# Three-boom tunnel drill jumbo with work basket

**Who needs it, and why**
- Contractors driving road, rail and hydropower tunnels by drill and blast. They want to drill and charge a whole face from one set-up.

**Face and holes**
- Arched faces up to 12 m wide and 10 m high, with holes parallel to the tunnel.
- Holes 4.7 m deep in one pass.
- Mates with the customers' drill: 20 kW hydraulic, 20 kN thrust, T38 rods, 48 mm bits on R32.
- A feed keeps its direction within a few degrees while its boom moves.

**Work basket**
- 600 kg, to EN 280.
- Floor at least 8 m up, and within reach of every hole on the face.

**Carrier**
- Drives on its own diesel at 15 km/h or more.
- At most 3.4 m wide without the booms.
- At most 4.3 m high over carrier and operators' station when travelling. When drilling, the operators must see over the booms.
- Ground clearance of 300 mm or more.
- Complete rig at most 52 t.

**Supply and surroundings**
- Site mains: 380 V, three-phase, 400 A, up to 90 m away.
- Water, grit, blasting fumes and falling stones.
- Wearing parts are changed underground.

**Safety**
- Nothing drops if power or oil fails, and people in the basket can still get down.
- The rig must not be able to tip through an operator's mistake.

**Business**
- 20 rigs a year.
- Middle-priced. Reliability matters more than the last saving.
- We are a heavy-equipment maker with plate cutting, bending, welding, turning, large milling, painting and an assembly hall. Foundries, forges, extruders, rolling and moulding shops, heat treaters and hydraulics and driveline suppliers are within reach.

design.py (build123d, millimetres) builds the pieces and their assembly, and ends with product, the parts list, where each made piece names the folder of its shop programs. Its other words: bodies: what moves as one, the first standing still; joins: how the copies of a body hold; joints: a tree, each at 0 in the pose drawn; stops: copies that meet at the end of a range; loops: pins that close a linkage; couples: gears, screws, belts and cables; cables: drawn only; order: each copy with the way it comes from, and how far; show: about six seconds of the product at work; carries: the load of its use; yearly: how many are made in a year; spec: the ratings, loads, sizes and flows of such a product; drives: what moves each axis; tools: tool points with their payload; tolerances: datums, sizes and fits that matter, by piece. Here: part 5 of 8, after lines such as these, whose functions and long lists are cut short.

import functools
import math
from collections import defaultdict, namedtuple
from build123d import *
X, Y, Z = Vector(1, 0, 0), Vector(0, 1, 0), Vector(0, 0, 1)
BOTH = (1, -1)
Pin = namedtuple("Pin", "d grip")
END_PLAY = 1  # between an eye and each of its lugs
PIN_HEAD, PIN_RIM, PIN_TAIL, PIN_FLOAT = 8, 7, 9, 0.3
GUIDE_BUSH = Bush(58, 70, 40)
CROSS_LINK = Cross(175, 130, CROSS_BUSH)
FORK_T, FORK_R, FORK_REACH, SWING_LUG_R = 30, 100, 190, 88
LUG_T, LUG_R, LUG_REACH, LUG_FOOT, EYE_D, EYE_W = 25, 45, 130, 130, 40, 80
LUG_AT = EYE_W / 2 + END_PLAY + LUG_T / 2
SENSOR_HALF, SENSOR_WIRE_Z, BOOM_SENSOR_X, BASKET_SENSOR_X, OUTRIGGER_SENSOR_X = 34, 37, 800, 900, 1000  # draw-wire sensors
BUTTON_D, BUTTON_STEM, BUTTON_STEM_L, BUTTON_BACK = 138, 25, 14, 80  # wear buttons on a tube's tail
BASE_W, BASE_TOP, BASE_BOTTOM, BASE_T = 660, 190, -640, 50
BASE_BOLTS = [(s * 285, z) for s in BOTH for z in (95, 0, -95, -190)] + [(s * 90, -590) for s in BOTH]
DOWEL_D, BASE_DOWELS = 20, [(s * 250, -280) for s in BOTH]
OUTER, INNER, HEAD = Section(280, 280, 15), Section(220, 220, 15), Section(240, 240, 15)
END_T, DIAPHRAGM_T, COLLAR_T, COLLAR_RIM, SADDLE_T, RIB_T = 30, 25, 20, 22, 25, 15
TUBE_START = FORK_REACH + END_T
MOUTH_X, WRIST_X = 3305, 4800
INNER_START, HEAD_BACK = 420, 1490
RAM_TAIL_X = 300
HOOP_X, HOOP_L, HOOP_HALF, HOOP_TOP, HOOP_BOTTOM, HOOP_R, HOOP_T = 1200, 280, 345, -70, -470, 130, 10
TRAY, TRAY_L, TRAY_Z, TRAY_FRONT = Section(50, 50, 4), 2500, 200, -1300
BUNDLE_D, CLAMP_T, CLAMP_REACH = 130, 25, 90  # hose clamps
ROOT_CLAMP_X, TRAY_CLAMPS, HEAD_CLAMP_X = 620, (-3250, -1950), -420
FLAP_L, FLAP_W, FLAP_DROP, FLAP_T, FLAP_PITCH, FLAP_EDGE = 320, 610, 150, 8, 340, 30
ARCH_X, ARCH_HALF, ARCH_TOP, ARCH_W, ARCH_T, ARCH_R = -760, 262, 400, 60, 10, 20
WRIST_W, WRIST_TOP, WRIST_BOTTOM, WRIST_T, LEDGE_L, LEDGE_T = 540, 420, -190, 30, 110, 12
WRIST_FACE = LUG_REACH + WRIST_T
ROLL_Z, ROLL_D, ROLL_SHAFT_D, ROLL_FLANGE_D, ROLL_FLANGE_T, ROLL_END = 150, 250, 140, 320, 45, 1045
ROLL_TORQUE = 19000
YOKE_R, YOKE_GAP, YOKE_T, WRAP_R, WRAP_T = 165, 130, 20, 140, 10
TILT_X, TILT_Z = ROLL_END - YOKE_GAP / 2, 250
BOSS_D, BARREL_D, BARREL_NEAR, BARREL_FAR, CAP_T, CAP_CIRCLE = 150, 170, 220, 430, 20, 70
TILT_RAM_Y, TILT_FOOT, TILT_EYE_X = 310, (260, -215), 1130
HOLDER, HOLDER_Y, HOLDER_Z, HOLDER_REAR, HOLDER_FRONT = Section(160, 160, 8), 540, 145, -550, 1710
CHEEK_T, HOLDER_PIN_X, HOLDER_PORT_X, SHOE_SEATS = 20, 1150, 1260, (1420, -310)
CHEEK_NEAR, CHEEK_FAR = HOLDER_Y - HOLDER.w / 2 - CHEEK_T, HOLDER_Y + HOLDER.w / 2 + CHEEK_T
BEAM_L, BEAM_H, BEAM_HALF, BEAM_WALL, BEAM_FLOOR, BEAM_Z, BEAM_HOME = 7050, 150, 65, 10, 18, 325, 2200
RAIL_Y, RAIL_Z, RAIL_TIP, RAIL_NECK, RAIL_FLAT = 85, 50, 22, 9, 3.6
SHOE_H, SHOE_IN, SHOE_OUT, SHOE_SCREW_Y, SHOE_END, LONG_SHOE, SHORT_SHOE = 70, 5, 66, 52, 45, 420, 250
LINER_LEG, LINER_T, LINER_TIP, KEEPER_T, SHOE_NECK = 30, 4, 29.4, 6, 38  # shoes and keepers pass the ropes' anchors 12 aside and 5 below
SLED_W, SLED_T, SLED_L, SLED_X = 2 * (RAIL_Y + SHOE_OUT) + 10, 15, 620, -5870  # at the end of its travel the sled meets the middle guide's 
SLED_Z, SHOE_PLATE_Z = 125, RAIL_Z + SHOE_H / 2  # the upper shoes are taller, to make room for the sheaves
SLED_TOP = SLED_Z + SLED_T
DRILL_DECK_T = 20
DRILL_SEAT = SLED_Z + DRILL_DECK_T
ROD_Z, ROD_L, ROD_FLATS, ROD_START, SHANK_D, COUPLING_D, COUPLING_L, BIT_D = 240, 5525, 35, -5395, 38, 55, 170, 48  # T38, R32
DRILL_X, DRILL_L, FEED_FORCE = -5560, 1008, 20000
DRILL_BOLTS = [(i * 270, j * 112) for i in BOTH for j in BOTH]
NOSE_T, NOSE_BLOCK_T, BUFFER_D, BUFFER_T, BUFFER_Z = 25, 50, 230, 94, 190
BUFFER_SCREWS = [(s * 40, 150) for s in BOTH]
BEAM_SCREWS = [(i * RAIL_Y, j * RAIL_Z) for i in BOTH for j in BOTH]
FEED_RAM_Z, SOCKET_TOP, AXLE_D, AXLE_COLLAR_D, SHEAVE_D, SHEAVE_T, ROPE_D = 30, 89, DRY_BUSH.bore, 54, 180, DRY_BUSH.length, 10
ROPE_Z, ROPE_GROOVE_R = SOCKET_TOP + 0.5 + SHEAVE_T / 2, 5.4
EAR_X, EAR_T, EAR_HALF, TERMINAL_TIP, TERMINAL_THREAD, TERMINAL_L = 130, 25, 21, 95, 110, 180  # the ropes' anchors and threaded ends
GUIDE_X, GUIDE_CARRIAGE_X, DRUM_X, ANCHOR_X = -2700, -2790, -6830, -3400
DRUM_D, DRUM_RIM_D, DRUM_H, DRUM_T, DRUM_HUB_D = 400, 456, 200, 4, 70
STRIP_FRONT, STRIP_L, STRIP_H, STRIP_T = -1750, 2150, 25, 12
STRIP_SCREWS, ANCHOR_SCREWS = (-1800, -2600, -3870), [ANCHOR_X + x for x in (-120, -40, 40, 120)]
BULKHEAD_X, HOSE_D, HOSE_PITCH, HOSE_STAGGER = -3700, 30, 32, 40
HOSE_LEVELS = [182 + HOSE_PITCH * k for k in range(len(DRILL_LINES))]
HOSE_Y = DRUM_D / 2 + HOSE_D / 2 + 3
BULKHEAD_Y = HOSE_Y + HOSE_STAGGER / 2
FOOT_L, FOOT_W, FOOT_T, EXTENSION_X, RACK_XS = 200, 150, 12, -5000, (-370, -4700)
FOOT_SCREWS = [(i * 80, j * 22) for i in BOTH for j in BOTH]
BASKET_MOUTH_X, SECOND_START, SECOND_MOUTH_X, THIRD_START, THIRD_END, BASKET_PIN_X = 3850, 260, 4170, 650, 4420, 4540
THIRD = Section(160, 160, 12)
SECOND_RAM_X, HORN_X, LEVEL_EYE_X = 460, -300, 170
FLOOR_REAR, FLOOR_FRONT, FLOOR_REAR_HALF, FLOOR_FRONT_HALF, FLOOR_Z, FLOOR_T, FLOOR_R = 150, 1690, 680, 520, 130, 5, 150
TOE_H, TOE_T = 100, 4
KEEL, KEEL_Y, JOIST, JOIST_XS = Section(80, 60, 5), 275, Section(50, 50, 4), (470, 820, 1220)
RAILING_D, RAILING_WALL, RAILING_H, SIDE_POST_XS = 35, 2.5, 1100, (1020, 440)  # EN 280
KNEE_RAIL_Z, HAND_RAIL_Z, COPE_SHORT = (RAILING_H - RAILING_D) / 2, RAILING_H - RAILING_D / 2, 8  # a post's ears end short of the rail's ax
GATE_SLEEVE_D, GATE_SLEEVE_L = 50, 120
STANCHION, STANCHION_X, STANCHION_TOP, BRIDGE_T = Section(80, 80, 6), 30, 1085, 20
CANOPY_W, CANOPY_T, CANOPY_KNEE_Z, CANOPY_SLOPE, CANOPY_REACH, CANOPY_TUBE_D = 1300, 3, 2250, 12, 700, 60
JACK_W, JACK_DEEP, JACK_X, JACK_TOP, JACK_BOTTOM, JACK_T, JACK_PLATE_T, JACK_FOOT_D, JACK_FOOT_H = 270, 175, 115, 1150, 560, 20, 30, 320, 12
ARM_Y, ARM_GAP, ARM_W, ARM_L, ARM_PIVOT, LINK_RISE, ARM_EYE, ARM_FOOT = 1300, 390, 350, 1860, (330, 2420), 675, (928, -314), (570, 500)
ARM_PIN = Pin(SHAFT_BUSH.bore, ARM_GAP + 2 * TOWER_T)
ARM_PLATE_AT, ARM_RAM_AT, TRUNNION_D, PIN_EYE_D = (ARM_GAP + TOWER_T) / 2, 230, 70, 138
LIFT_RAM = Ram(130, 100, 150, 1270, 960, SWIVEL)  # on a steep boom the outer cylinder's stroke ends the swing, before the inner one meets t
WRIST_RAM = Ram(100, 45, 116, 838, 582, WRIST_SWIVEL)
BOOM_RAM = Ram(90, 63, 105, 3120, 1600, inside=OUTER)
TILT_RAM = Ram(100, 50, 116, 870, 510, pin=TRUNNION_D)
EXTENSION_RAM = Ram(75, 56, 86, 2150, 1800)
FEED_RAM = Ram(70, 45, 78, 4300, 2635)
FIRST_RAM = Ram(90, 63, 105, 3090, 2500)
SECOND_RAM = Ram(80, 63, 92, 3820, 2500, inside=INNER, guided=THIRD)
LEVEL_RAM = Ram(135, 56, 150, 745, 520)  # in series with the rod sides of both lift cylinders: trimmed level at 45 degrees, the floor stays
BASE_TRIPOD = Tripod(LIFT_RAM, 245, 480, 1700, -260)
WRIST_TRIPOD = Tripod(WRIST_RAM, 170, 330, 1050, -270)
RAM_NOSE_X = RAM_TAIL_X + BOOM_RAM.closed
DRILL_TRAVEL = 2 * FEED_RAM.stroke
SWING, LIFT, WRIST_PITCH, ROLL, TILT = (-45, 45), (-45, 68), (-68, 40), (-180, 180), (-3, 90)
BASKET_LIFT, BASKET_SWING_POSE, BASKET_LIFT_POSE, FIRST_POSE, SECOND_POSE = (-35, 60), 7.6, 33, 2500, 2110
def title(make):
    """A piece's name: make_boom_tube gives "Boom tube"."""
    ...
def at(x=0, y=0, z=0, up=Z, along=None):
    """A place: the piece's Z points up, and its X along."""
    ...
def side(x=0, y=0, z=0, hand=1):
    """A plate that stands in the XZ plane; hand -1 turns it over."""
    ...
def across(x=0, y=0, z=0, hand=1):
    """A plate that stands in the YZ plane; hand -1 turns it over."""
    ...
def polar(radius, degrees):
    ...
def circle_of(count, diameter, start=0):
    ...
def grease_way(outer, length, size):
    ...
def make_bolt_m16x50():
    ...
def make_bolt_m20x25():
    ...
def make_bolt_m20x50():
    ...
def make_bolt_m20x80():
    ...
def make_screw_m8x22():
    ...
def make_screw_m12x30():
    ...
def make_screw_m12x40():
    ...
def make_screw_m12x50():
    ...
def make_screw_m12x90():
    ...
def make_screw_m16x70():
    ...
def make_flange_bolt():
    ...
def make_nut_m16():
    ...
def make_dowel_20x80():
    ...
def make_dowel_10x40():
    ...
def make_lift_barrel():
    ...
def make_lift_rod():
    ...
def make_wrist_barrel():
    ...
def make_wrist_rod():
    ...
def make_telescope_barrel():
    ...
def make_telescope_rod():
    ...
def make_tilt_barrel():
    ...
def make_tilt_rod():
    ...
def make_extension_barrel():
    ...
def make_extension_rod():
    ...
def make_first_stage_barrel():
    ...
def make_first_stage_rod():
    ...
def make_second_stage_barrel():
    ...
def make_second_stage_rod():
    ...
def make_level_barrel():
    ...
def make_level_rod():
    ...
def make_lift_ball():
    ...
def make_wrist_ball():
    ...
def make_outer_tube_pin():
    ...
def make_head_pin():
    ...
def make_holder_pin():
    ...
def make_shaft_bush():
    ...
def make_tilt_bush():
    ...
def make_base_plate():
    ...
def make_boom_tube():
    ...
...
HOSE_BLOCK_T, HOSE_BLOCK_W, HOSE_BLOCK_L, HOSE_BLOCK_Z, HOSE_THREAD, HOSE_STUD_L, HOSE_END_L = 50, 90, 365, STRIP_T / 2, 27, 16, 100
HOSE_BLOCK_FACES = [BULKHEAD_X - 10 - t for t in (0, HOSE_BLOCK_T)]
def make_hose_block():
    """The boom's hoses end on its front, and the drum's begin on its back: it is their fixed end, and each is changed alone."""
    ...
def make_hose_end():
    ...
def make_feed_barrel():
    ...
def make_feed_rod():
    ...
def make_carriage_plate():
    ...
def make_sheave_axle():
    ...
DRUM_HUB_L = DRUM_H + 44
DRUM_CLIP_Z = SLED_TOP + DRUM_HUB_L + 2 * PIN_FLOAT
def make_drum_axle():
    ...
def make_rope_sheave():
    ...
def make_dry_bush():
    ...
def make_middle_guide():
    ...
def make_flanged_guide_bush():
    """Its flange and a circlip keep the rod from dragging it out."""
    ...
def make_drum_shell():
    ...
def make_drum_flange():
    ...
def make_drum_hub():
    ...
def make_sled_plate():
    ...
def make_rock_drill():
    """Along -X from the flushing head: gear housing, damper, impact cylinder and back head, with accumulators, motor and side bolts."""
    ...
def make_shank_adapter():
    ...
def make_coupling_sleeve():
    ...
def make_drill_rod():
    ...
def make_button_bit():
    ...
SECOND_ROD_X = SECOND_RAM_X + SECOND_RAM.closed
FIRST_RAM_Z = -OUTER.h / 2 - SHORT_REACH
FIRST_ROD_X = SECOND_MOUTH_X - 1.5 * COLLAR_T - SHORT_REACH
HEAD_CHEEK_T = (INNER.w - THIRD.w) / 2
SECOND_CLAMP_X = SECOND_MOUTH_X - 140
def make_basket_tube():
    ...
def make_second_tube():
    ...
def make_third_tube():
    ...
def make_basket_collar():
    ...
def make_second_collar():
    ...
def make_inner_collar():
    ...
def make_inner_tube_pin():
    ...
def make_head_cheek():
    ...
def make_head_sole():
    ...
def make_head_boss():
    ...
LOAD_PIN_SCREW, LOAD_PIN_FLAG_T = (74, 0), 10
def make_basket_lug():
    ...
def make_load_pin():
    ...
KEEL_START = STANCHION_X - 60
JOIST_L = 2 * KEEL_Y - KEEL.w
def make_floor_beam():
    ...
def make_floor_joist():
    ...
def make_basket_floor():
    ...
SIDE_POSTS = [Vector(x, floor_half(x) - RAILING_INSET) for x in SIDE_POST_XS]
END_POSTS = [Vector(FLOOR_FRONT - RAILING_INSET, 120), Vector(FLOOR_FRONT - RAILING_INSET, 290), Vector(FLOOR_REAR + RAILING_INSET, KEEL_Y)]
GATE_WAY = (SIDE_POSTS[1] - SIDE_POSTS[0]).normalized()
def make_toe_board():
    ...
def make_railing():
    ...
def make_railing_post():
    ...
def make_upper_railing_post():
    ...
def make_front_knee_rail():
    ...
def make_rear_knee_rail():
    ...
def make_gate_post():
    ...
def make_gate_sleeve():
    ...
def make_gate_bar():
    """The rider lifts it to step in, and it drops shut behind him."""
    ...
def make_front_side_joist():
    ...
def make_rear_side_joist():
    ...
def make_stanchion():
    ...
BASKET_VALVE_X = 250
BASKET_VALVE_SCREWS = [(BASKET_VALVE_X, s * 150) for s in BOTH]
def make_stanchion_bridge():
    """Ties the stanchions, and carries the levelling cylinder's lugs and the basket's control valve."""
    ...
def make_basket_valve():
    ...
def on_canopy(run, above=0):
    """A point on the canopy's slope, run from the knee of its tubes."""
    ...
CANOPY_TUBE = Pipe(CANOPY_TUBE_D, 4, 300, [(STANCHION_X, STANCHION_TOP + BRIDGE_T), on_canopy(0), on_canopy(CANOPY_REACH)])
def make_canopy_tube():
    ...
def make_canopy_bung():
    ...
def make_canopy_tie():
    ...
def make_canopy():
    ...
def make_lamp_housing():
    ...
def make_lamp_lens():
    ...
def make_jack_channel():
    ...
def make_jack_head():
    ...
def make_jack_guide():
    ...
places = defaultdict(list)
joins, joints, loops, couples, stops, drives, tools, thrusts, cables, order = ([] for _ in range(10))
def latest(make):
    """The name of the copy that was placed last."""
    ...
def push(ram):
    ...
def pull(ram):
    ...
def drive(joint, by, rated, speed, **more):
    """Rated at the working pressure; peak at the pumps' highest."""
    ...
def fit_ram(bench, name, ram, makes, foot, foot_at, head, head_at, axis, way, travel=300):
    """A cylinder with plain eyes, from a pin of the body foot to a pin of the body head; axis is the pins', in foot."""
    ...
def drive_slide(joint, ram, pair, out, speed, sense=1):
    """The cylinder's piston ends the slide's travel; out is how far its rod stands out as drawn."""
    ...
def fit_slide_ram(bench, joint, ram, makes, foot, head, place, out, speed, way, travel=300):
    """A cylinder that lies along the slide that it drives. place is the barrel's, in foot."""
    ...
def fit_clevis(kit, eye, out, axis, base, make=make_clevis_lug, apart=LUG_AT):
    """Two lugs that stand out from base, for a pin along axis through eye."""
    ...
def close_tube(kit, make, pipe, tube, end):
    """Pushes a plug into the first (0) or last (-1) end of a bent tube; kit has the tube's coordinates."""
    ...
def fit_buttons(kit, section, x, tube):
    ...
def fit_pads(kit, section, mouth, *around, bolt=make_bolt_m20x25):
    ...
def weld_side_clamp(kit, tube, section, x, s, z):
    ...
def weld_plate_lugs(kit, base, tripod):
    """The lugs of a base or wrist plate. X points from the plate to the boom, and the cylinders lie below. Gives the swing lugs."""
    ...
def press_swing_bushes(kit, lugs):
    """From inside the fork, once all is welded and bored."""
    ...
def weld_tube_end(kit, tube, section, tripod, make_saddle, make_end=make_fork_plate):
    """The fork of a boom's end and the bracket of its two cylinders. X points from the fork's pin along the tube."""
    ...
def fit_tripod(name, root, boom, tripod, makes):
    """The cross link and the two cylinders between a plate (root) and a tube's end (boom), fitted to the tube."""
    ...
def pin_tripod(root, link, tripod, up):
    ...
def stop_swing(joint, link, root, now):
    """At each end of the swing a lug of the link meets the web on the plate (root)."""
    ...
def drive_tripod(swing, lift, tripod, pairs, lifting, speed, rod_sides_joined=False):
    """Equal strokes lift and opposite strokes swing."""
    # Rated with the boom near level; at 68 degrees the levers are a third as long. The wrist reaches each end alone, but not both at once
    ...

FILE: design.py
def boom_root(name, carrier, place, swing, lift):
    """Bolts a base plate to its carrier, reams through both, and dowels them. Gives the plate's kit, about the swing pin, and the boom's, about the lift pin."""
    root = carrier.aside(f"{name} base", place)
    base = root.put(make_base_plate, across(-LUG_REACH - BASE_T / 2))
    press_swing_bushes(root, weld_plate_lugs(root, base, BASE_TRIPOD))
    root.on(carrier).take(root, X)
    root.screws(make_bolt_m20x80, [(-LUG_REACH, y, z) for y, z in BASE_BOLTS], X, 400)
    root.put_all(make_dowel_20x80, [at(-LUG_REACH, y, z, -X) for y, z in BASE_DOWELS], X, 100, press=base)
    return root, root.aside(f"{name} boom", Rot(0, 0, swing) * Pos(CROSS_LINK.offset, 0, 0) * Rot(0, -lift, 0), f"{name} boom")


def hang_boom(name, root, boom, swing, lift, lift_range, speed, rod_sides_joined=False):
    link, pairs, barrels = fit_tripod(f"{name} base", root, boom, BASE_TRIPOD, (make_lift_barrel, make_lift_rod, make_lift_ball))
    root.take(boom, X, 1200)
    pin_tripod(root, link, BASE_TRIPOD, Z)
    drive_tripod(stop_swing(link.joint(f"{name} swing", "hinge", root, Z, SWING, swing), link, root, swing), boom.joint(f"{name} lift", "hinge", link, -Y, lift_range, lift),
                 BASE_TRIPOD, pairs, push(LIFT_RAM), speed, rod_sides_joined)
    return barrels


def weld_keepers(kit, deck, x, length, up):
    """The kit's origin lies on the beam's axis."""
    spots = [at(x + end * (length + KEEPER_T + PIN_FLOAT) / 2, s * RAIL_Y, up * RAIL_Z, X * s * up, Y * s) for end in BOTH for s in BOTH]
    kit.put_all(make_tall_keeper if up > 0 else make_low_keeper, spots, -Z * up, 100, weld=deck)


def fit_shoes(kit, x, make_shoe, up, t=SLED_T):
    """Two lined shoes between a plate's keepers, on the beam's upper (up = 1) or lower rails. The kit's origin lies on the beam's axis."""
    length, make_liner = (SHORT_SHOE, make_short_liner) if make_shoe is make_short_shoe else (LONG_SHOE, make_long_liner)
    for s in BOTH:
        shoe = kit.aside(f"{title(make_shoe)} {len(places[make_shoe]) + 1}", at(x - s * up * length / 2, s * RAIL_Y, up * RAIL_Z, Z * up, X * s * up))
        shoe.put(make_shoe)
        shoe.put(make_liner, Pos(0, LINER_TIP, 0) * Rot(135, 0, 0), X, length + 20)
        kit.take(shoe, Y * s, 60)
        shoe.screws(make_flange_bolt, [Vector(h.at) + Z * t for h in shoe_holes(length, SLED_Z if up > 0 else SHOE_PLATE_Z)], Z, 60)


def fit_terminals(kit, x, y):
    """The ends of both ropes in two ears. The inner nut draws a rope taut, and the outer one locks it."""
    for s in BOTH:
        end = kit.aside(f"rope end {len(places[make_rope_terminal]) + 1}", at(x, y, ROPE_Z, X * s))
        end.put(make_rope_terminal, at(z=TERMINAL_TIP))
        end.put(make_nut_m16, at(z=EAR_X + EAR_T / 2), -Z, 70)
        kit.take(end, X * s, 70)
        end.screws(make_nut_m16, [(0, 0, EAR_X - EAR_T / 2)], -Z, 40)


def fit_gripper(name, foot, hand):
    clamp = foot.aside(name, across(GRIP_X, -hand * RACK_Y, JAW_Z + JAW_FOOT))
    jaw = clamp.moved(Location(), name)
    pair = clamp.step([clamp.copy(make_grip_barrel), jaw.copy(make_grip_rod)])
    jaw.put(make_moving_jaw, way=Y, travel=40)
    foot.take(clamp, X, 100)
    foot.screws(make_screw_m8x22, [(GRIP_X - GRIP_RAM.outer / 2 + GRIP_SEAT, y - hand * RACK_Y, JAW_Z + z) for y, z in GRIP_SCREWS], X)
    joint = jaw.joint(name, "slide", foot, Y, (0, GRIP_RAM.stroke))
    stops.extend({"joint": joint, "at": end, "between": pair} for end in (0, GRIP_RAM.stroke))
    drive(joint, pair, push(GRIP_RAM), 40)


def build_feed(name, feed, hand, racks):
    """Beam, feed cylinder, carriages, rock drill and rod. The hoses run on the side hand."""
    beam = feed.put(make_feed_beam, at(-BEAM_JOINT))
    feed.put_all(make_dowel_10x40, [at(-BEAM_JOINT - 20, y, z, X) for y, z in BEAM_DOWELS], -X, 40, press=beam)
    beam_tail = feed.put(make_feed_beam_tail, at(-BEAM_L), -X, weld=beam)
    for s in BOTH:
        feed.put_all(make_rail_cover, [across(-BEAM_L, s * RAIL_Y, t * RAIL_Z) * Rot(0, 0, 135 - 90 * s) for t in BOTH], Y * s, 60, snap=[beam, beam_tail])

    strip = feed.aside(f"{name} bulkhead")
    bar = strip.put(make_side_strip, at(STRIP_FRONT - STRIP_L, hand * BEAM_HALF, 0, Z * hand))
    arm = strip.put(make_bulkhead_arm, at(BULKHEAD_X, up=Z * hand), Y * hand, weld=bar)
    strip.put(make_hose_block, at(HOSE_BLOCK_FACES[1], hand * BULKHEAD_Y, HOSE_BLOCK_Z, X, Z), Z, weld=arm)
    for s, x in zip(BOTH, HOSE_BLOCK_FACES):
        strip.screws(make_hose_end, [(x, hand * BULKHEAD_Y + y, z) for y, z in HOSE_PORTS], X * s)
    feed.take(strip, Y * hand)
    feed.screws(make_screw_m8x22, [(x, hand * (BEAM_HALF + STRIP_T), 0) for x in STRIP_SCREWS], Y * hand)

    for x in (EXTENSION_X, *(RACK_XS if racks else ())):
        foot = feed.aside(f"{name} foot {-x}", Pos(x, 0, 0))
        sole = foot.put(make_beam_foot, at(z=-(BEAM_H + FOOT_T) / 2))
        if x == EXTENSION_X:
            fit_clevis(foot, (0, 0, -EXTENSION_DROP), -Z, Y, sole, make_short_lug)
        else:
            arm = foot.put(make_rack_arm, across(hand=-hand), -Z, weld=sole)
            foot.put(make_rack_jaw, across(RACK_T, -hand * RACK_Y, JAW_Z, -hand), X, weld=arm)
            fit_gripper(f"{name} {'front' if x == RACK_XS[0] else 'rear'} gripper", foot, hand)
        feed.take(foot, -Z)
        feed.screws(make_screw_m12x30, [(x + u, v, -BEAM_H / 2 - FOOT_T) for u, v in FOOT_SCREWS], -Z)

    carrier = feed.moved(Location(), f"{name} feed carrier")
    ram = feed.step([feed.copy(make_feed_rod, at(z=FEED_RAM_Z)), carrier.copy(make_feed_barrel, at(z=FEED_RAM_Z))], Z)
    anchor = feed.aside(f"{name} rope anchor")
    cheek = anchor.put(make_beam_rope_anchor, at(ANCHOR_X - hand * ANCHOR_HALF, hand * (BEAM_HALF - BEAM_WALL), EAR_TOP, -Z, X * hand))
    anchor.put_all(make_anchor_ear, [across(ANCHOR_X + s * EAR_X, hand=hand) for s in BOTH], Y * hand, weld=cheek)
    fit_terminals(anchor, ANCHOR_X, hand * SHEAVE_D / 2)
    feed.take(anchor, Z)
    feed.screws(make_screw_m12x40, [(x, hand * (BEAM_HALF + STRIP_T), 0) for x in ANCHOR_SCREWS], Y * hand)
    for rope, x, make_axle in (("pull", GUIDE_CARRIAGE_X, make_sheave_axle), ("return", DRUM_X, make_drum_axle)):
        carriage = carrier.aside(f"{name} carriage {-x}")
        deck = carriage.put(make_carriage_plate, at(x, 0, SLED_Z + SLED_T / 2))
        carriage.put(make_axle, at(x), Z, weld=deck)
        weld_keepers(carriage, deck, x, SHORT_SHOE, 1)
        if x == GUIDE_CARRIAGE_X:
            guide = carriage.put(make_middle_guide, across(GUIDE_X), Z, weld=deck)
            back = GUIDE_X - GUIDE_BUSH.length / 2
            sleeve = carriage.put(make_flanged_guide_bush, at(back, 0, ROD_Z, X), -X, 60, press=guide)
            carriage.clip(sleeve, (back + GUIDE_BUSH.length + PIN_FLOAT, 0, ROD_Z), X, GUIDE_BUSH.outer)
        sheave = carriage.aside(f"{name} {rope} sheave", at(x, 0, ROPE_Z - SHEAVE_T / 2), f"{name} {rope} sheave")
        sheave.put(make_dry_bush, way=Z, travel=50, press=sheave.put(make_rope_sheave))
        sheave.joint(sheave.body, "hinge", carrier, Z)
        carriage.take(sheave, -Z, 100)
        carrier.take(carriage, Z)
        fit_shoes(carrier, x, make_short_shoe, 1)

    drum = carrier.aside(f"{name} hose drum", at(DRUM_X, 0, SLED_TOP + PIN_FLOAT), f"{name} hose drum")
    shell = drum.put(make_drum_shell, at(z=(DRUM_HUB_L - DRUM_H) / 2))
    flanges = [drum.put(make_drum_flange, at(z=(DRUM_HUB_L + s * (DRUM_H + DRUM_T)) / 2), Z * s, weld=shell) for s in BOTH]
    hub = drum.put(make_drum_hub, way=Z, weld=flanges)
    for z, out in ((0, -Z), (DRUM_HUB_L, Z)):
        drum.put(make_dry_bush, at(z=z, up=-out), out, 120, press=hub)
    carrier.take(drum, Z)
    carrier.clip(latest(make_drum_axle), (DRUM_X, 0, DRUM_CLIP_Z), Z)
    drum.joint(f"{name} hose drum", "hinge", carrier, Z)

    sled = feed.aside(f"{name} sled", body=f"{name} sled")
    deck = sled.put(make_sled_plate, at(SLED_X, 0, SLED_Z + DRILL_DECK_T / 2))
    sled.put_all(make_sled_rope_anchor, [across(SLED_X + s * EAR_X, -hand * SHEAVE_D / 2) for s in BOTH], -Z, weld=deck)
    weld_keepers(sled, deck, SLED_X, LONG_SHOE, 1)
    fit_terminals(sled, SLED_X, -hand * SHEAVE_D / 2)
    feed.take(sled, Z)
    fit_shoes(sled, SLED_X, make_sled_shoe, 1, DRILL_DECK_T)
    steel = sled.moved(at(z=ROD_Z), f"{name} drill steel")
    drill = sled.step([sled.copy(make_rock_drill, at(DRILL_X, 0, ROD_Z)), steel.copy(make_shank_adapter, at(DRILL_X))], Z)
    sled.screws(make_bolt_m16x50, [(SLED_X + x, y, DRILL_SEAT + 30) for x, y in DRILL_BOLTS], Z)

    feed.put(make_tail_plate, across(-BEAM_L - NOSE_T / 2), -X)
    feed.screws(make_screw_m12x50, [(-BEAM_L - NOSE_T, y, z) for y, z in BEAM_SCREWS], -X)
    feed.screws(make_bolt_m20x50, [(-BEAM_L - NOSE_T, 0, FEED_RAM_Z)], -X)
    nose = feed.aside(f"{name} nose")
    face = nose.put(make_wide_nose_plate if racks else make_narrow_nose_plate, across(NOSE_T / 2))
    housing = nose.put(make_nose_block, across(NOSE_T + NOSE_BLOCK_T / 2), X, weld=face)
    if racks:
        nose.put(make_nose_fork, across(NOSE_T + RACK_T / 2, *NOSE_FORK_AT), X)
        nose.screws(make_bolt_m20x50, [(NOSE_T + RACK_T, *FORK_BOLTS[0])], X)
        nose.screws(make_bolt_m20x25, [(NOSE_T, *FORK_BOLTS[1])], X)
    nose.put(make_guide_bush, at(NOSE_T, 0, ROD_Z, X), X, press=housing)
    nose.put(make_nose_buffer, across(NOSE_T + NOSE_BLOCK_T), X)
    nose.screws(make_screw_m12x90, [(0, y, z) for y, z in BUFFER_SCREWS], -X)
    feed.take(nose, X)
    feed.screws(make_screw_m12x50, [(NOSE_T, y, z) for y, z in BEAM_SCREWS], X)
    steel.put(make_coupling_sleeve, at(ROD_START - COUPLING_L / 2, up=X), [X * 120, Z * 300])
    steel.put(make_drill_rod, at(ROD_START, up=X), X, ROD_L + 100)
    bit = steel.put(make_button_bit, at(ROD_START + ROD_L, up=X), X)

    travel = sled.joint(f"{name} drill feed", "slide", feed, X, (0, DRILL_TRAVEL))
    half = carrier.joint(f"{name} feed cylinder", "slide", feed, X, (0, FEED_RAM.stroke))
    couples.append({"follows": half, "drive": travel, "ratio": 0.5, "cable": True})
    stops.extend({"joint": travel, "at": end, "between": ram} for end in (0, DRILL_TRAVEL))
    drive(travel, ram, FEED_FORCE, 900)
    drive(steel.joint(f"{name} drill rotation", "hinge", sled, X), drill, 752, 210 * 6, brake=False, peak=752)
    lay_ropes(feed, carrier, sled, hand)
    tools.append({"on": bit, "at": list(steel.point(ROD_START + ROD_L + 30, 0, 0)), "payload_kg": 0})  # its load is the thrust
    thrusts.append({"on": latest(make_nose_buffer), "newtons": FEED_FORCE, "way": list(feed.way(-X))})
    return carrier, sled


def build_holder(holder, hand):
    """The holder hangs on the side -hand of the roll axis."""
    out, y = -Y * hand, -hand * HOLDER_Y
    tube = holder.put(make_holder_tube, at(HOLDER_REAR, y, HOLDER_Z))
    cheeks = {make: [holder.put(make, side(x, y + s * hand * (HOLDER.w + CHEEK_T) / 2), Y * s * hand, weld=tube) for s in BOTH]
              for make, x in ((make_shaft_cheek, 0), (make_tilt_cheek, TILT_EYE_X))}
    holder.put(make_cross_shaft, at(y=hand * (BARREL_NEAR + END_PLAY / 2), up=out), -out, 400, weld=cheeks[make_shaft_cheek])
    holder.put(make_thrust_ring, at(y=-hand * CHEEK_NEAR, up=-out), -out, 700)
    holder.put(make_tilt_stub, at(TILT_EYE_X, -hand * TILT_RAM_Y, up=out), -out, 400, weld=cheeks[make_tilt_cheek])
    for x in SHOE_SEATS:
        seat = holder.put(make_shoe_plate, at(x, y, HOLDER_Z + (HOLDER.h + SLED_T) / 2), Z, weld=tube)
        weld_keepers(holder.moved(at(0, y, BEAM_Z)), seat, x, LONG_SHOE, -1)


def build_yoke(yoke, hand):
    wrap = yoke.put(make_yoke_wrap, across(ROLL_END - YOKE_GAP))
    ends = [yoke.put(make, across(TILT_X + s * (YOKE_GAP + YOKE_T) / 2), X * s, weld=wrap) for make, s in zip((make_yoke_front, make_yoke_back), BOTH)]
    hanger = yoke.put(make_hose_hanger, side(ROLL_END + YOKE_T), X, weld=ends[0])
    yoke.put(make_hose_clamp, at(ROLL_END + YOKE_T + HANGER_REACH, 0, -HANGER_DROP, X, -Z), -Z, weld=hanger)
    barrel = yoke.moved(at(TILT_X, hand * BARREL_NEAR, TILT_Z, -Y * hand))
    housing = barrel.put(make_tilt_housing, way=Y * hand, weld=ends)
    for s in (-1, 1):
        yoke.put(make_tilt_lever, at(TILT_X, -hand * (TILT_RAM_Y + s * LUG_AT), TILT_Z, -Y, Vector(TILT_FOOT[0], 0, TILT_FOOT[1])), -Y * hand, weld=housing)
    for y, out in ((BARREL_NEAR, Y * hand), (-BARREL_FAR, -Y * hand)):
        yoke.put(make_tilt_bush, at(TILT_X, hand * y, TILT_Z, -out), out, press=housing)
    barrel.nipples(grease_way(*TILT_HOUSING))

def drilling_boom(name, carrier, place, pose, hand, racks, supply):
    """One whole boom. Its feed hangs on the side -hand; supply is the way of its hoses up to the base plate."""
    root, boom = boom_root(name, carrier, place, pose.swing, pose.lift)
    tube = boom.put(make_boom_tube, at(TUBE_START))
    weld_tube_end(boom, tube, OUTER, BASE_TRIPOD, make_lift_saddle)
    boom.put(make_mouth_collar, across(MOUTH_X - COLLAR_T), X, weld=tube)
    wings = [boom.put(make_hoop_wing, at(HOOP_X, s * OUTER.w / 2, HOOP_TOP + HOOP_T / 2, Z * s), Y * s, weld=tube) for s in BOTH]
    boom.put(make_guard_hoop, across(HOOP_X), -Z, weld=wings)
    boom.put(make_tray_guide, across(MOUTH_X - 430), Z, weld=tube)
    for s in BOTH:
        weld_side_clamp(boom, tube, OUTER, ROOT_CLAMP_X, s, 60)

    inner = boom.aside(f"{name} inner tube", Pos(pose.out, 0, 0), f"{name} inner tube")
    slider = inner.put(make_inner_tube, at(INNER_START))
    diaphragm = inner.put(make_head_diaphragm, across(HEAD_START - DIAPHRAGM_T / 2), X, weld=slider)
    sleeve = inner.put(make_head_sleeve, at(HEAD_START), X, weld=diaphragm)
    head = inner.moved(at(WRIST_X))
    reverse = head.moved(at(up=-Z, along=-X))
    weld_tube_end(reverse, sleeve, HEAD, WRIST_TRIPOD, make_wrist_saddle, make_head_plate)
    feet = [head.put(make_arch_foot, at(ARCH_X, s * HEAD.w / 2, 60 - ARCH_T / 2, Z * s), Y * s, weld=sleeve) for s in BOTH]
    head.put(make_flap_arch, across(ARCH_X), Z, weld=feet)
    posts = head.put_all(make_tray_post, [across(TRAY_FRONT - x) for x in (25, 135)], Z, weld=sleeve)
    tray = head.put(make_hose_tray, at(TRAY_FRONT - TRAY_L, 0, TRAY_Z), Z, weld=posts)
    head.put_all(make_hose_clamp, [at(x, 0, TRAY_Z + TRAY.h / 2 + CLAMP_REACH, X, Z) for x in TRAY_CLAMPS], Z, weld=tray)
    weld_side_clamp(head, sleeve, HEAD, HEAD_CLAMP_X, hand, -55)
    fit_buttons(inner, INNER, INNER_START + BUTTON_BACK, slider)
    telescope = inner.joint(f"{name} telescope", "slide", boom, X, (0, BOOM_RAM.stroke), pose.out)
    fit_slide_ram(inner, telescope, BOOM_RAM, (make_telescope_barrel, make_telescope_rod), boom, inner, at(RAM_TAIL_X), pose.out, 200, -X, RAM_NOSE_X)
    inner.pin((RAM_NOSE_X, 0, 0), Y, make_head_pin, Pin(EYE_D, HEAD.w))
    boom.take(inner, X, MOUTH_X)
    boom.pin((RAM_TAIL_X, 0, 0), Y, make_outer_tube_pin, Pin(EYE_D, OUTER.w))
    fit_pads(boom, OUTER, MOUTH_X)

    head, reverse = head.on(boom), reverse.on(boom)
    fit_length_sensor(boom, OUTER, BOOM_SENSOR_X, head.via(TRAY_FRONT - TRAY_L, 0, OUTER.h / 2 + SENSOR_WIRE_Z, X))
    wrist = head.aside(f"{name} wrist", Rot(0, -pose.pitch, 0) * Pos(CROSS_LINK.offset, 0, 0) * Rot(0, 0, pose.yaw), f"{name} wrist")
    face = wrist.put(make_wrist_plate, across(LUG_REACH + WRIST_T / 2))
    behind = wrist.moved(at(up=-Z, along=-X))
    lugs = weld_plate_lugs(behind, face, WRIST_TRIPOD)
    for y, z in (polar(1, a) for a in (42, 138, 218, 322)):
        wrist.put(make_wrist_rib, at(WRIST_FACE, y * 168, ROLL_Z + z * 168, Vector(0, z, -y), Vector(0, y, z)), X, weld=face)
    wrist.put(make_wrist_ledge, at(WRIST_FACE - LEDGE_L / 2 - 10, 0, WRIST_TOP + LEDGE_T / 2), Z, weld=face)
    press_swing_bushes(behind, lugs)
    link, pairs, wrists = fit_tripod(f"{name} wrist", behind, reverse, WRIST_TRIPOD, (make_wrist_barrel, make_wrist_rod, make_wrist_ball))
    wrist.on(boom).take(wrist, X)
    pin_tripod(behind.on(boom), link, WRIST_TRIPOD, -Z)
    pitch = link.joint(f"{name} wrist pitch", "hinge", inner, -Y, WRIST_PITCH, pose.pitch, (CROSS_LINK.offset, 0, 0))
    drive_tripod(stop_swing(wrist.joint(f"{name} wrist swing", "hinge", link, Z, SWING, pose.yaw), link, wrist, pose.yaw), pitch, WRIST_TRIPOD, pairs, pull(WRIST_RAM), 8)
    for kit, x, z, s in ((wrist, WRIST_FACE - LEDGE_L / 2 - 10, WRIST_TOP + LEDGE_T, -1), (head, ARCH_X + ARCH_W / 2, ARCH_TOP + ARCH_T / 2, 1)):
        kit.put(make_stone_flap, across(x - s * FLAP_EDGE, 0, z + FLAP_T / 2, s), Z)
        kit.put(make_flap_strip, at(x, 0, z + FLAP_T + 2), Z)
        kit.screws(make_screw_m8x22, [(x, y, z + FLAP_T + 4) for _, y in FLAP_SCREWS], Z)

    roll = wrist.moved(Pos(0, 0, ROLL_Z) * Rot(pose.roll, 0, 0), f"{name} roll head")
    actuator = wrist.step([wrist.copy(make_roll_shaft, across(WRIST_FACE, 0, ROLL_Z)), roll.copy(make_roll_housing, across(WRIST_FACE))], X)
    wrist.screws(make_screw_m16x70, [(WRIST_FACE + ROLL_FLANGE_T, y, z) for y, z in WRIST_SPOTS], X, ROLL_L + 50)
    drive(roll.joint(f"{name} roll-over", "hinge", wrist, X, ROLL, pose.roll), actuator, ROLL_TORQUE, 25)
    yoke = roll.aside(f"{name} yoke")
    build_yoke(yoke, hand)
    roll.take(yoke, X)
    roll.screws(make_bolt_m16x50, [(ROLL_END + YOKE_T, y, z) for y, z in YOKE_SPOTS], X)
    lifts = hang_boom(name, root, boom, pose.swing, pose.lift, LIFT, 8)

    roll = roll.on(root)
    holder = roll.aside(f"{name} holder", Pos(TILT_X, 0, TILT_Z) * Rot(0, -pose.tilt, 0), f"{name} holder")
    build_holder(holder, hand)
    rails = holder.moved(at(0, -hand * HOLDER_Y, BEAM_Z))
    feed = rails.aside(f"{name} feed", Pos(BEAM_HOME + pose.feed, 0, 0), f"{name} feed")
    drum, sled = build_feed(name, feed, hand, racks)
    extension = feed.joint(f"{name} feed extension", "slide", holder, X, (0, EXTENSION_RAM.stroke), pose.feed)
    pair = fit_ram(holder, f"{name} extension cylinder", EXTENSION_RAM, (make_extension_barrel, make_extension_rod), feed, (EXTENSION_X, 0, -EXTENSION_DROP),
                   holder, (HOLDER_PIN_X, -hand * HOLDER_Y, HOLDER_Z), -Y, -X, BEAM_L)
    drive_slide(extension, EXTENSION_RAM, pair, EXTENSION_RAM.stroke - pose.feed, 200, sense=-1)
    holder.take(feed, Z)
    for x in SHOE_SEATS:
        fit_shoes(rails, x, make_long_shoe, -1)
    feed.pin((EXTENSION_X, 0, -EXTENSION_DROP), Y)
    holder.pin((HOLDER_PIN_X, -hand * HOLDER_Y, HOLDER_Z), Y * hand, make_holder_pin, Pin(EYE_D, HOLDER.w))
    foot, eye = (TILT_X + TILT_FOOT[0], -hand * TILT_RAM_Y, TILT_Z + TILT_FOOT[1]), Vector(TILT_EYE_X, -hand * TILT_RAM_Y, 0)
    pair = fit_ram(roll, f"{name} tilt cylinder", TILT_RAM, (make_tilt_barrel, make_tilt_rod), holder, eye, roll, foot, Y, X)
    roll.pin(foot, -Y * hand)
    roll.take(holder, -Y * hand, 900)
    holder.clip(latest(make_tilt_stub), eye + Y * hand * (EYE_W / 2 + END_PLAY), Y * hand, TILT_RAM.pin)
    near = BARREL_NEAR + END_PLAY / 2
    for s, end in ((hand, near), (-hand, CROSS_SHAFT_L - near)):
        holder.put(make_shaft_cap, at(y=s * (end + CAP_T / 2), up=-Y * s), Y * s)
        holder.screws(make_screw_m12x40, [(x, s * (end + CAP_T), z) for x, z in CAP_SPOTS], Y * s)
    drive(holder.joint(f"{name} feed tilt", "hinge", roll, -Y, TILT, pose.tilt), pair, pull(TILT_RAM) * 0.21, 12)
    lay_boom_hoses(supply, boom, head, wrist, roll, holder, feed, drum, sled, hand, lifts, wrists, racks)


# ================================================================ Hoses and ropes
BUNDLE = [*circle_of(9, 3 * HOSE_PITCH), *circle_of(4, 40)]  # six drill hoses and seven pairs
BUNDLE[1] = polar(42, 360 / 9)  # the feed cylinder's pair is the thickest, and lies further in


def hose(d, *points, finish="black rubber"):
    cables.append({"d": d, "finish": finish, "through": [[body, list(point), list(way)] for body, point, way in points]})


def strands(points, spots, normal):
    """The ways of hoses that run side by side, untwisted, at these spots round one way; normal lies across its end."""
    last, rows = points[-1][2], []
    normal = (normal - last * normal.dot(last)).normalized()
    for body, point, way in reversed(points):
        normal, last = normal - (last + way) * normal.dot(way) / (1 + last.dot(way)), way
        rows.insert(0, [[body, point + normal * u + normal.cross(way) * v, way] for u, v in spots])
    return list(zip(*rows))


def twin_hose(normal, *points, d=16):
    """Both lines of a cylinder or motor; at their end they lie side by side along normal."""
    for row in strands(points, [(s * (d / 2 + 1), 0) for s in BOTH], normal):
        hose(d, *row)


def lay_ropes(feed, carrier, sled, hand):
    """The pull rope and the return rope, each with a fall from the beam to a sheave of the feed cylinder and one from there to the sled."""
    r, end = SHEAVE_D / 2, TERMINAL_TIP + TERMINAL_L
    for s, x in zip(BOTH, (GUIDE_CARRIAGE_X, DRUM_X)):
        turn = [carrier.via(x + s * r * u, hand * r * v, ROPE_Z, s * v, -hand * u, 0) for u, v in (polar(1, a) for a in range(90, -91, -45))]
        hose(ROPE_D, feed.via(ANCHOR_X + s * end, hand * r, ROPE_Z, s, 0, 0), *turn[:3], finish="steel")
        hose(ROPE_D, *turn[2:], sled.via(SLED_X + s * end, -hand * r, ROPE_Z, -s, 0, 0), finish="steel")


def lay_root_hoses(supply, boom, hand, lifts, telescope, rod_sides_joined=False):
    """Two lines from the valve bank to the telescope, and two to each base cylinder; only one, to the piston side, where their rod sides are joined."""
    *starts, last = strands(supply, circle_of(3, 3 * HOSE_PITCH), Z)
    for s, lift, start in zip(BOTH, lifts, starts):
        way = [*start, *under_boom(boom, hand), boom.via(900, s * 60, -390, X), boom.via(1380, s * 70, -390, X), lift.via(170, -s * 25, LIFT_RAM.outer / 2 + 10, 0, s, 0)]
        if rod_sides_joined:
            hose(20, *way)
        else:
            twin_hose(boom.way(X + Y), *way, d=14)
    twin_hose(boom.way(X + Y), *last, *telescope, d=16)


def under_boom(boom, hand):
    return [boom.via(330, hand * 340, -60, 1, 0, -2), boom.via(560, hand * 130, -215, 1, -hand, -0.4)]


def into_boom(boom, valve):
    return [boom.via(120, 0, 230, -Z), boom.via(FORK_REACH, 0, 70, X), boom.via(TUBE_START + 30, 0, 70, X), valve]


def lay_sensor_lead(supply, boom, hand, x):
    """The bus cable of a boom's length and angle sensor."""
    top = OUTER.h / 2
    hose(8, *supply, boom.via(380, hand * 170, top + 30, 3, -hand, 0), boom.via(x - 200, hand * 60, top + 10, X), boom.via(x - SENSOR_HALF, 0, top + 25, X))


def lay_gripper_hoses(row, feed, hand):
    """One pair passes under the beam to the rear gripper, and goes on along the beam to the front one."""
    def port(x, s, z):
        return feed.via(x + GRIP_X, -hand * (RACK_Y + GRIP_W / 2), JAW_Z + z, 0, s * hand, 0)

    front, rear = RACK_XS
    twin_hose(feed.way(X), *row, feed.via(BULKHEAD_X + 100, hand * 365, 90, -4, 0, -1), feed.via(BULKHEAD_X - 250, hand * 350, -10, -X), feed.via(rear, hand * 190, -80, -X),
              feed.via(rear - 150, 0, -105, 0, -hand, 0), feed.via(rear - 110, -hand * 440, -20, 1, -hand, 3), port(rear, 1, 30), d=10)
    twin_hose(feed.way(X), port(rear, -1, 70), feed.via(rear + 220, -hand * 430, 50, 2, 0, -1), feed.via(rear + 700, -hand * 190, -10, X),
              feed.via(front - 600, -hand * 190, -10, X), feed.via(front - 120, -hand * 440, 70, 2, -hand, 1), port(front, 1, 70), d=10)


def lay_boom_hoses(supply, boom, head, wrist, roll, holder, feed, drum, sled, hand, lifts, wrists, racks):
    root_y, head_y, tray_z = OUTER.w / 2 + CLAMP_REACH, HEAD.w / 2 + CLAMP_REACH, TRAY_Z + TRAY.h / 2 + CLAMP_REACH
    hanger_x = ROLL_END + YOKE_T + HANGER_REACH
    way = [*supply, boom.via(ROOT_CLAMP_X - 40, hand * root_y, 60, X), boom.via(ROOT_CLAMP_X + 40, hand * root_y, 60, X), boom.via(1600, hand * 290, 15, X),
           head.via(TRAY_CLAMPS[0] - 450, hand * 170, 230, 4, -2 * hand, 1.5), head.via(TRAY_CLAMPS[0] - 40, 0, tray_z, X), head.via(TRAY_CLAMPS[1] + 40, 0, tray_z, X),
           head.via(-1620, hand * 220, 60, 3, hand, -4), head.via(-1080, hand * 240, -320, X),
           head.via(HEAD_CLAMP_X - 30, hand * head_y, -55, X), head.via(HEAD_CLAMP_X + 30, hand * head_y, -55, X), head.via(-40, hand * 220, -400, 3, -0.3 * hand, -4),
           wrist.via(300, hand * 80, -650, X), roll.via(hanger_x - 30, 0, -HANGER_DROP, X), roll.via(hanger_x + 30, 0, -HANGER_DROP, X)]
    front = max(roll.local(feed.point(BULKHEAD_X + 750, 0, 0)).X, hanger_x + 330)
    loop = [roll.via(front - 330, -hand * 60, -510, X)] if front > hanger_x + 700 else []
    loop += [roll.via(front, -hand * 110, -60, Z), roll.via(front - 330, -hand * 160, 470, -5, -0.5 * hand, 1 + 3 * len(loop))]
    rows = strands(way + loop, BUNDLE, feed.way(Y))
    lay_root_hoses(supply, boom, hand, lifts, into_boom(boom, boom.via(RAM_TAIL_X + 95, 0, BOOM_RAM.outer / 2 + 12, X)))
    twin_hose(feed.way(Z), *rows[1], feed.via(BULKHEAD_X + 100, hand * 335, 90, -4, 0, -1), feed.via(BULKHEAD_X - 200, hand * 330, 20, -X), feed.via(BULKHEAD_X - 700, hand * 175, 0, -X),
              feed.via(-BEAM_L + 30, hand * 170, 0, -X), feed.via(-BEAM_L - NOSE_T - 20, hand * 105, 0, 0, -hand, 0),
              feed.via(-BEAM_L - NOSE_T - 12, hand * 17, FEED_RAM_Z, 0, -hand, 0), d=20)  # feed cylinder
    front, back = (x + s * HOSE_END_L for s, x in zip(BOTH, HOSE_BLOCK_FACES))
    for k, (y, z) in enumerate(HOSE_PORTS):  # the drill's six lines, each in two hoses
        turn = [drum.via(DRUM_X - HOSE_Y * u, hand * HOSE_Y * v, z, -v, -hand * u, 0) for u, v in (polar(1, a) for a in range(90, -91, -45))]
        hose(HOSE_D, *rows[7 - k], feed.via(front, hand * BULKHEAD_Y + y, z, -X))
        hose(HOSE_D, feed.via(back, hand * BULKHEAD_Y + y, z, -X), *turn, sled.via(DRILL_X - 990 + 55 * k, -hand * HOSE_Y, z, X),
             sled.via(DRILL_X - 860 + 55 * k, -hand * 68, HOSE_LEVELS[0] + 16 * k, 0, hand, 0))
    if racks:
        lay_gripper_hoses(rows[9], feed, hand)
    lay_sensor_lead(supply, boom, hand, BOOM_SENSOR_X)
    tilt_y = -hand * TILT_RAM_Y
    to_rod_eye = [holder.via(HOLDER_PORT_X, -hand * HOLDER_Y, z, Z) for z in (-150, HOLDER_Z - 70)] + [holder.via(HOLDER_PIN_X + 36, -hand * HOLDER_Y, HOLDER_Z, -X)]
    for k, s, port in ((8, 1, [holder.via(TILT_EYE_X - 120, tilt_y, -110, Z)]), (0, -1, to_rod_eye)):
        twin_hose(holder.way(Y), *rows[k][:len(way)], holder.via(560, tilt_y / 2, -760 + 22 * s, 2, 0, -3), holder.via(830, tilt_y, -1060 - 22 * s, X),
                  holder.via(1030 + 22 * s, tilt_y, -780, Z), *port, d=16)  # tilt and extension cylinders
    twin_hose(wrist.way(Y), *rows[10][:len(way) - 3], wrist.via(WRIST_FACE + 170, hand * 60, -420, Z), wrist.via(WRIST_FACE + 25, 0, ROLL_Z - ROLL_FLANGE_D / 2, -1, 0, 3), d=14)
    # Each base cylinder feeds the wrist cylinder on the other side, so the wrist turns back by what the boom swings and lifts.
    # Two more lines from the valve bank tee in at each wrist cylinder, to aim the feed alone.
    for s, lift, follower, row in zip(BOTH, lifts, reversed(wrists), rows[11:]):
        twin_hose(follower.way(Y), *row[:len(supply) + 6], head.via(TRAY_FRONT - 150, -s * 60, 380, 3, -s * 0.5, 1), head.via(-1140, -s * 110, 450, X),
                  follower.via(185, 0, WRIST_RAM.outer / 2 + 22, 1, 0, -1), d=12)
        y = -hand * root_y + 17 * s
        twin_hose(follower.way(Y), lift.via(140, 0, LIFT_RAM.outer / 2 + 22, -1, 0, 2), boom.via(2130, y, -450, 3, -hand, 0), boom.via(2600, y, -60, 1, 0, 2),
                  head.via(TRAY_CLAMPS[1] - 500, y, 215, X), head.via(TRAY_FRONT - 130, y, 330, 3, 0, 1), head.via(-1140, -s * WRIST_TRIPOD.spread, 420, X),
                  follower.via(150, 0, WRIST_RAM.outer / 2 + 22, 1, 0, -1), d=14)


# ================================================================ Basket boom
def weld_railing(kit, floor):
    """Knee rail and hand rail, each of two halves that are welded end to end. On the near side a drop bar stands for the knee rail between two posts."""
    def posts(make, spots, s, below):
        ways = [GATE_WAY if spot in SIDE_POSTS else Y for spot in spots]
        return kit.put_all(make, [at(spot.X, s * spot.Y, along=Vector(way.X, s * way.Y)) for spot, way in zip(spots, ways)], Z, weld=below)

    far_rail = kit.put(make_railing, at(z=KNEE_RAIL_Z, up=-Z), Z, weld=posts(make_railing_post, END_POSTS[1:] + SIDE_POSTS, -1, floor))
    jambs = posts(make_gate_post, SIDE_POSTS, 1, floor)
    rails = [kit.put(make, at(z=KNEE_RAIL_Z), Z, 700, weld=[far_rail, jamb, below])
             for make, jamb, below in zip((make_front_knee_rail, make_rear_knee_rail), jambs, posts(make_railing_post, END_POSTS[1:], 1, floor))]
    gate = kit.aside("basket gate", at(z=KNEE_RAIL_Z + RAILING_D / 2), "basket gate")
    sleeves = gate.put_all(make_gate_sleeve, [at(*spot) for spot in SIDE_POSTS], None)
    gate.put(make_gate_bar, at(*(SIDE_POSTS[0] + GATE_WAY * GATE_SLEEVE_D / 2 + Z * 25), up=GATE_WAY, along=Z), Z, weld=sleeves)
    kit.take(gate, Z, 700)
    far_hand_rail = kit.put(make_railing, at(z=HAND_RAIL_Z, up=-Z), Z, weld=posts(make_upper_railing_post, END_POSTS + SIDE_POSTS, -1, far_rail))
    uppers = posts(make_upper_railing_post, END_POSTS[:2], 1, rails[0]) + posts(make_upper_railing_post, END_POSTS[2:], 1, rails[1])
    hand_rail = kit.put(make_railing, at(z=HAND_RAIL_Z), Z, weld=[far_hand_rail, *jambs, *uppers])
    lift = HAND_RAIL_Z - KNEE_RAIL_Z - RAILING_D - GATE_SLEEVE_L
    joint = gate.joint("basket gate", "slide", kit, Z, (0, lift), where=SIDE_POSTS[0], holds_by="hand")
    stops.extend({"joint": joint, "at": end, "between": [sleeves[0], rail]} for end, rail in ((0, rails[0]), (lift, hand_rail)))


def build_basket(basket):
    floor_top, beam_z = FLOOR_Z + FLOOR_T, FLOOR_Z - KEEL.h / 2
    floor = basket.put(make_basket_floor, at(z=FLOOR_Z + FLOOR_T / 2))
    beams = basket.put_all(make_floor_beam, [at(KEEL_START, s * KEEL_Y, beam_z) for s in BOTH], -Z, weld=floor)
    basket.put_all(make_floor_joist, [at(x, -JOIST_L / 2, FLOOR_Z - JOIST.h / 2, along=Y) for x in JOIST_XS], -Z, weld=beams)
    stanchions = []
    for s, beam in zip(BOTH, beams):
        basket.put(make_basket_lug, side(y=s * ARM_PLATE_AT), -Z, weld=beam)
        stanchions.append(basket.put(make_stanchion, at(STANCHION_X, s * KEEL_Y, FLOOR_Z, X, Z), Z, weld=beam))
    for make, x in zip((make_front_side_joist, make_rear_side_joist), SIDE_POST_XS):
        for s, beam in zip(BOTH, beams):
            basket.put(make, at(x, s * (KEEL_Y + KEEL.w / 2), FLOOR_Z - JOIST.h / 2, along=Y * s), -Z, weld=[beam, floor])
    weld_railing(basket.moved(at(z=floor_top)), floor)
    boards = []
    for s in BOTH:
        boards.append(basket.put(make_toe_board, at(z=floor_top + (1 - s) * TOE_H / 2, up=Z * s), Y * s, 800, weld=[floor, *boards]))
    top = basket.aside("stanchion bridge")
    bridge = top.put(make_stanchion_bridge, at(STANCHION_X, 0, STANCHION_TOP + BRIDGE_T / 2))
    fit_clevis(top, (LEVEL_EYE_X, 0, STANCHION_TOP - SHORT_REACH), -Z, Y, bridge, make_short_lug)
    basket.take(top, -X, 500)
    joins.extend([bridge, stanchion, "weld"] for stanchion in stanchions)
    tubes = basket.put_all(make_canopy_tube, [side(y=s * KEEL_Y) for s in BOTH], Z, weld=bridge)
    for s, tube in zip(BOTH, tubes):
        basket.put_all(make_wrist_rib, [at(STANCHION_X + t * CANOPY_TUBE_D / 2, s * KEEL_Y, STANCHION_TOP + BRIDGE_T, Y * t, Z) for t in BOTH], Y * s, 100, weld=[tube, bridge])
    x, z = on_canopy(280)
    basket.put(make_canopy_tie, at(x, CANOPY_TUBE_D / 2 - KEEL_Y, z, Y), Z, weld=tubes)
    basket.put(make_canopy, side(y=CANOPY_W / 2), Z, weld=tubes)
    for s, tube in zip(BOTH, tubes):
        close_tube(basket.moved(side(y=s * KEEL_Y)), make_canopy_bung, CANOPY_TUBE, tube, -1)
    basket.put(make_basket_valve, at(STANCHION_X + BASKET_VALVE_X, 0, STANCHION_TOP), [X * 500, Z * 700])
    basket.screws(make_screw_m12x40, [(STANCHION_X + x, y, STANCHION_TOP + BRIDGE_T) for x, y in BASKET_VALVE_SCREWS], Z, 400, X * 1600)
    return floor

def basket_boom(frame, place, supply):
    root, boom = boom_root("basket", frame, place, BASKET_SWING_POSE, BASKET_LIFT_POSE)
    ram_foot = Vector(FIRST_ROD_X - FIRST_RAM.closed, 0, FIRST_RAM_Z)
    tube = boom.put(make_basket_tube, at(TUBE_START))
    weld_tube_end(boom, tube, OUTER, BASE_TRIPOD, make_lift_saddle)
    boom.put(make_basket_collar, across(BASKET_MOUTH_X - COLLAR_T), X, weld=tube)
    fit_clevis(boom, ram_foot, -Z, Y, tube, make_short_lug)
    for x in (ROOT_CLAMP_X, BASKET_MOUTH_X - 300):
        weld_side_clamp(boom, tube, OUTER, x, -1, 0)

    second = boom.aside("basket second tube", Pos(FIRST_POSE, 0, 0), "basket second tube")
    middle = second.put(make_second_tube, at(SECOND_START))
    second.put(make_inner_collar, across(SECOND_MOUTH_X - 190), X, weld=middle)
    mouth = second.put(make_second_collar, across(SECOND_MOUTH_X - COLLAR_T), X, weld=middle)
    fit_clevis(second, (FIRST_ROD_X, 0, FIRST_RAM_Z), -X, Y, mouth, make_short_lug)
    weld_side_clamp(second, middle, INNER, SECOND_CLAMP_X, -1, 0)
    fit_buttons(second, INNER, SECOND_START + BUTTON_BACK, middle)

    third = second.aside("basket third tube", Pos(SECOND_POSE, 0, 0), "basket third tube")
    inner = third.put(make_third_tube, at(THIRD_START))
    cheeks = [third.put(make_head_cheek, side(BASKET_PIN_X, s * (THIRD.w + HEAD_CHEEK_T) / 2), Y * s, weld=inner) for s in BOTH]
    third.put(make_head_sole, at((THIRD_END + SECOND_MOUTH_X + 30) / 2, 0, -(THIRD.h + HOOP_T) / 2), -Z, weld=inner)
    half = ARM_GAP / 2 - END_PLAY
    boss_place = at(BASKET_PIN_X, -half, 0, Y, -Z)
    boss = third.put(make_head_boss, boss_place, Y, 500, weld=cheeks)
    horn = Vector(BASKET_PIN_X + HORN_X, 0, THIRD.h / 2 + SHORT_REACH)
    fit_clevis(third, horn, Z, Y, inner, make_short_lug)
    for s in BOTH:
        third.put(make_shaft_bush, at(BASKET_PIN_X, s * half, 0, -Y * s), Y * s, press=boss)
    third.moved(boss_place).nipples(grease_way(*PIVOT_BOSS))
    fit_buttons(third, THIRD, THIRD_START + BUTTON_BACK, inner)

    stage = third.joint("basket second stage", "slide", second, X, (0, SECOND_RAM.stroke), SECOND_POSE)
    fit_slide_ram(third, stage, SECOND_RAM, (make_second_stage_barrel, make_second_stage_rod), second, third, at(SECOND_RAM_X), SECOND_POSE, 250, -X, SECOND_ROD_X + SECOND_POSE)
    third.pin((SECOND_ROD_X, 0, 0), Y, make_inner_tube_pin, Pin(EYE_D, INNER.w))
    second.take(third, X, SECOND_MOUTH_X)
    second.pin((SECOND_RAM_X, 0, 0), Y, make_inner_tube_pin, Pin(EYE_D, INNER.w))
    fit_pads(second, INNER, SECOND_MOUTH_X)
    stage = second.joint("basket first stage", "slide", boom, X, (0, FIRST_RAM.stroke), FIRST_POSE)
    fit_slide_ram(boom, stage, FIRST_RAM, (make_first_stage_barrel, make_first_stage_rod), boom, second, at(*ram_foot, up=-Z), FIRST_POSE, 250, X, BASKET_MOUTH_X)
    boom.pin(ram_foot, Y)
    boom.take(second, X, BASKET_MOUTH_X)
    second.pin((FIRST_ROD_X, 0, FIRST_RAM_Z), Y)
    fit_pads(boom, OUTER, BASKET_MOUTH_X, Y * 500)
    fit_length_sensor(boom, OUTER, BASKET_SENSOR_X, third.via(horn.X - LUG_R, -LUG_AT, horn.Z, X))
    lifts = hang_boom("basket", root, boom, BASKET_SWING_POSE, BASKET_LIFT_POSE, BASKET_LIFT, 4, rod_sides_joined=True)

    third = third.on(frame)
    basket = third.aside("basket", Pos(BASKET_PIN_X, 0, 0) * Rot(0, BASKET_LIFT_POSE, 0), "basket")
    floor = build_basket(basket)
    basket.on(frame).take(basket, Vector(1, 0, 1))
    basket.pin((0, 0, 0), Y, make_load_pin, ARM_PIN)
    basket.screws(make_screw_m12x30, [(LOAD_PIN_SCREW[0], ARM_PIN.grip / 2 + LOAD_PIN_FLAG_T, 0)], Y)
    eye = (LEVEL_EYE_X, 0, STANCHION_TOP - SHORT_REACH)
    fit_ram(basket, "levelling cylinder", LEVEL_RAM, (make_level_barrel, make_level_rod), third, horn, basket, eye, Y, [Vector(-60, 0, 45), -X * 600])
    third.pin(horn, Y)
    basket.pin(eye, Y)
    couples.append({"follows": basket.joint("basket levelling", "hinge", third, Y, BASKET_LIFT, BASKET_LIFT_POSE), "drive": "basket lift", "ratio": 1, "cable": True})
    tools.append({"on": floor, "at": list(basket.point((FLOOR_FRONT + FLOOR_REAR) / 2, 0, FLOOR_Z + FLOOR_T)), "payload_kg": 600})

    y, inner_y = -OUTER.w / 2 - CLAMP_REACH, -INNER.w / 2 - CLAMP_REACH
    way = [*supply, boom.via(ROOT_CLAMP_X - 40, y, 0, X), boom.via(1840, y - 40, 40, X), boom.via(BASKET_MOUTH_X - 260, y, 0, X), second.via(2550, y, -760, X),
           second.via(SECOND_MOUTH_X - 100, inner_y, 0, X), second.via(SECOND_MOUTH_X - 20, inner_y, 0, X), third.via(3200, inner_y, -600, X),
           third.via(4200, inner_y - 30, -230, 3, -0.5, 1), basket.via(-110, -420, 60, Z), basket.via(-20, -420, 420, 1, 0, 1), basket.via(260, -350, 500, 1, 1, 0.5),
           basket.via(STANCHION_X + BASKET_VALVE_X, -120, STANCHION_TOP - 260, Z)]
    # The basket's four levers work the bank's swing, lift and telescope sections over the bus cable, which also brings their 24 V and starts the emergency pump.
    pressure, drain, bus, lowering_line, link_line, stage_line, stop_cable = strands(way, [*circle_of(6, 56), (0, 0)], basket.way(X))
    for d, row in ((20, pressure), (20, drain), (14, bus), (12, stop_cable)):
        hose(d, *row)
    hose(8, basket.via(0, ARM_PIN.grip / 2 + 30, 0, Y), basket.via(20, 370, 150, Z), basket.via(130, 360, 480, 1, 0, 1),
         basket.via(STANCHION_X + BASKET_VALVE_X, 170, STANCHION_TOP - 260, Z))  # the load pin's lead
    lay_sensor_lead(supply, boom, -1, BASKET_SENSOR_X)
    twin_hose(third.way(Y), *stage_line[:-4], third.via(4400, -30, -190, 1, 1, 2), third.via(THIRD_END + 22, 0, -75, Z), third.via(SECOND_ROD_X + 36, 0, 0, -X), d=20)
    lay_root_hoses(supply, boom, -1, lifts,
                   [*under_boom(boom, -1), boom.via(ram_foot.X - 80, 0, FIRST_RAM_Z - 80, X), boom.via(ram_foot.X + 95, 0, FIRST_RAM_Z - FIRST_RAM.outer / 2 - 12, X)], True)
    # Levelling is in series with the lift. The link line joins both lift cylinders' rod sides to the levelling cylinder's piston side, a closed 7.3 litres.
    # Up: the bank feeds the lift pistons, their rod sides push the levelling cylinder out, and its rod side drains over its counterbalance valve into the lowering line.
    # Down: the bank feeds the lowering line (6 litres; the load asks 17 to 28 bar), the levelling cylinder draws in, and its piston side feeds the lift cylinders' rod sides.
    # Only that oil opens their counterbalance valves, so the boom can't come down ahead of the floor. The fifth lever trims the link's oil.
    foot = basket.local(third.point(horn))
    piston_side, rod_side = (foot + (Vector(eye) - foot).normalized() * x for x in (250, 600))
    tee = boom.via(2500, y, -200, 2, 0, 1)
    for lift in lifts:
        hose(20, lift.via(140, 0, LIFT_RAM.outer / 2 + 22, -1, 0, 2), boom.via(2130, y + 60, -440, 3, -1, 0.5), tee)
    for row, port, x in (([tee, *link_line[len(supply) + 2:-3]], piston_side, 15), (lowering_line[:-3], rod_side, -15)):
        hose(20, *row, basket.via(port.X - 30, -250, port.Z + 30, 0, 1, 0), basket.via(port.X, -LEVEL_RAM.outer / 2, port.Z, Y))
        hose(14, basket.via(STANCHION_X + BASKET_VALVE_X + x, 120, STANCHION_TOP - 260, -Z), basket.via(190, 170, 500 - x, -X), basket.via(port.X, LEVEL_RAM.outer / 2, port.Z, -Y))
    return floor


# ================================================================ Carrier
def fit_lamps(kit, xs, y, z, t):
    """Lamps that look to -Y, on a wall of thickness t at y."""
    for x in xs:
        kit.step([kit.copy(make, side(x, y - t / 2, z)) for make in (make_lamp_housing, make_lamp_lens)], -Y)
    kit.screws(make_screw_m8x22, [(x, y + t / 2, z) for x in xs], Y, 30)


def weld_jack_housing(kit, base):
    channel = kit.put(make_jack_channel, at(z=JACK_BOTTOM), X, weld=base)
    kit.put(make_jack_head, at(z=JACK_TOP + JACK_PLATE_T / 2), X, weld=channel)
    kit.put(make_jack_guide, at(z=JACK_BOTTOM - JACK_PLATE_T / 2), X, weld=channel)
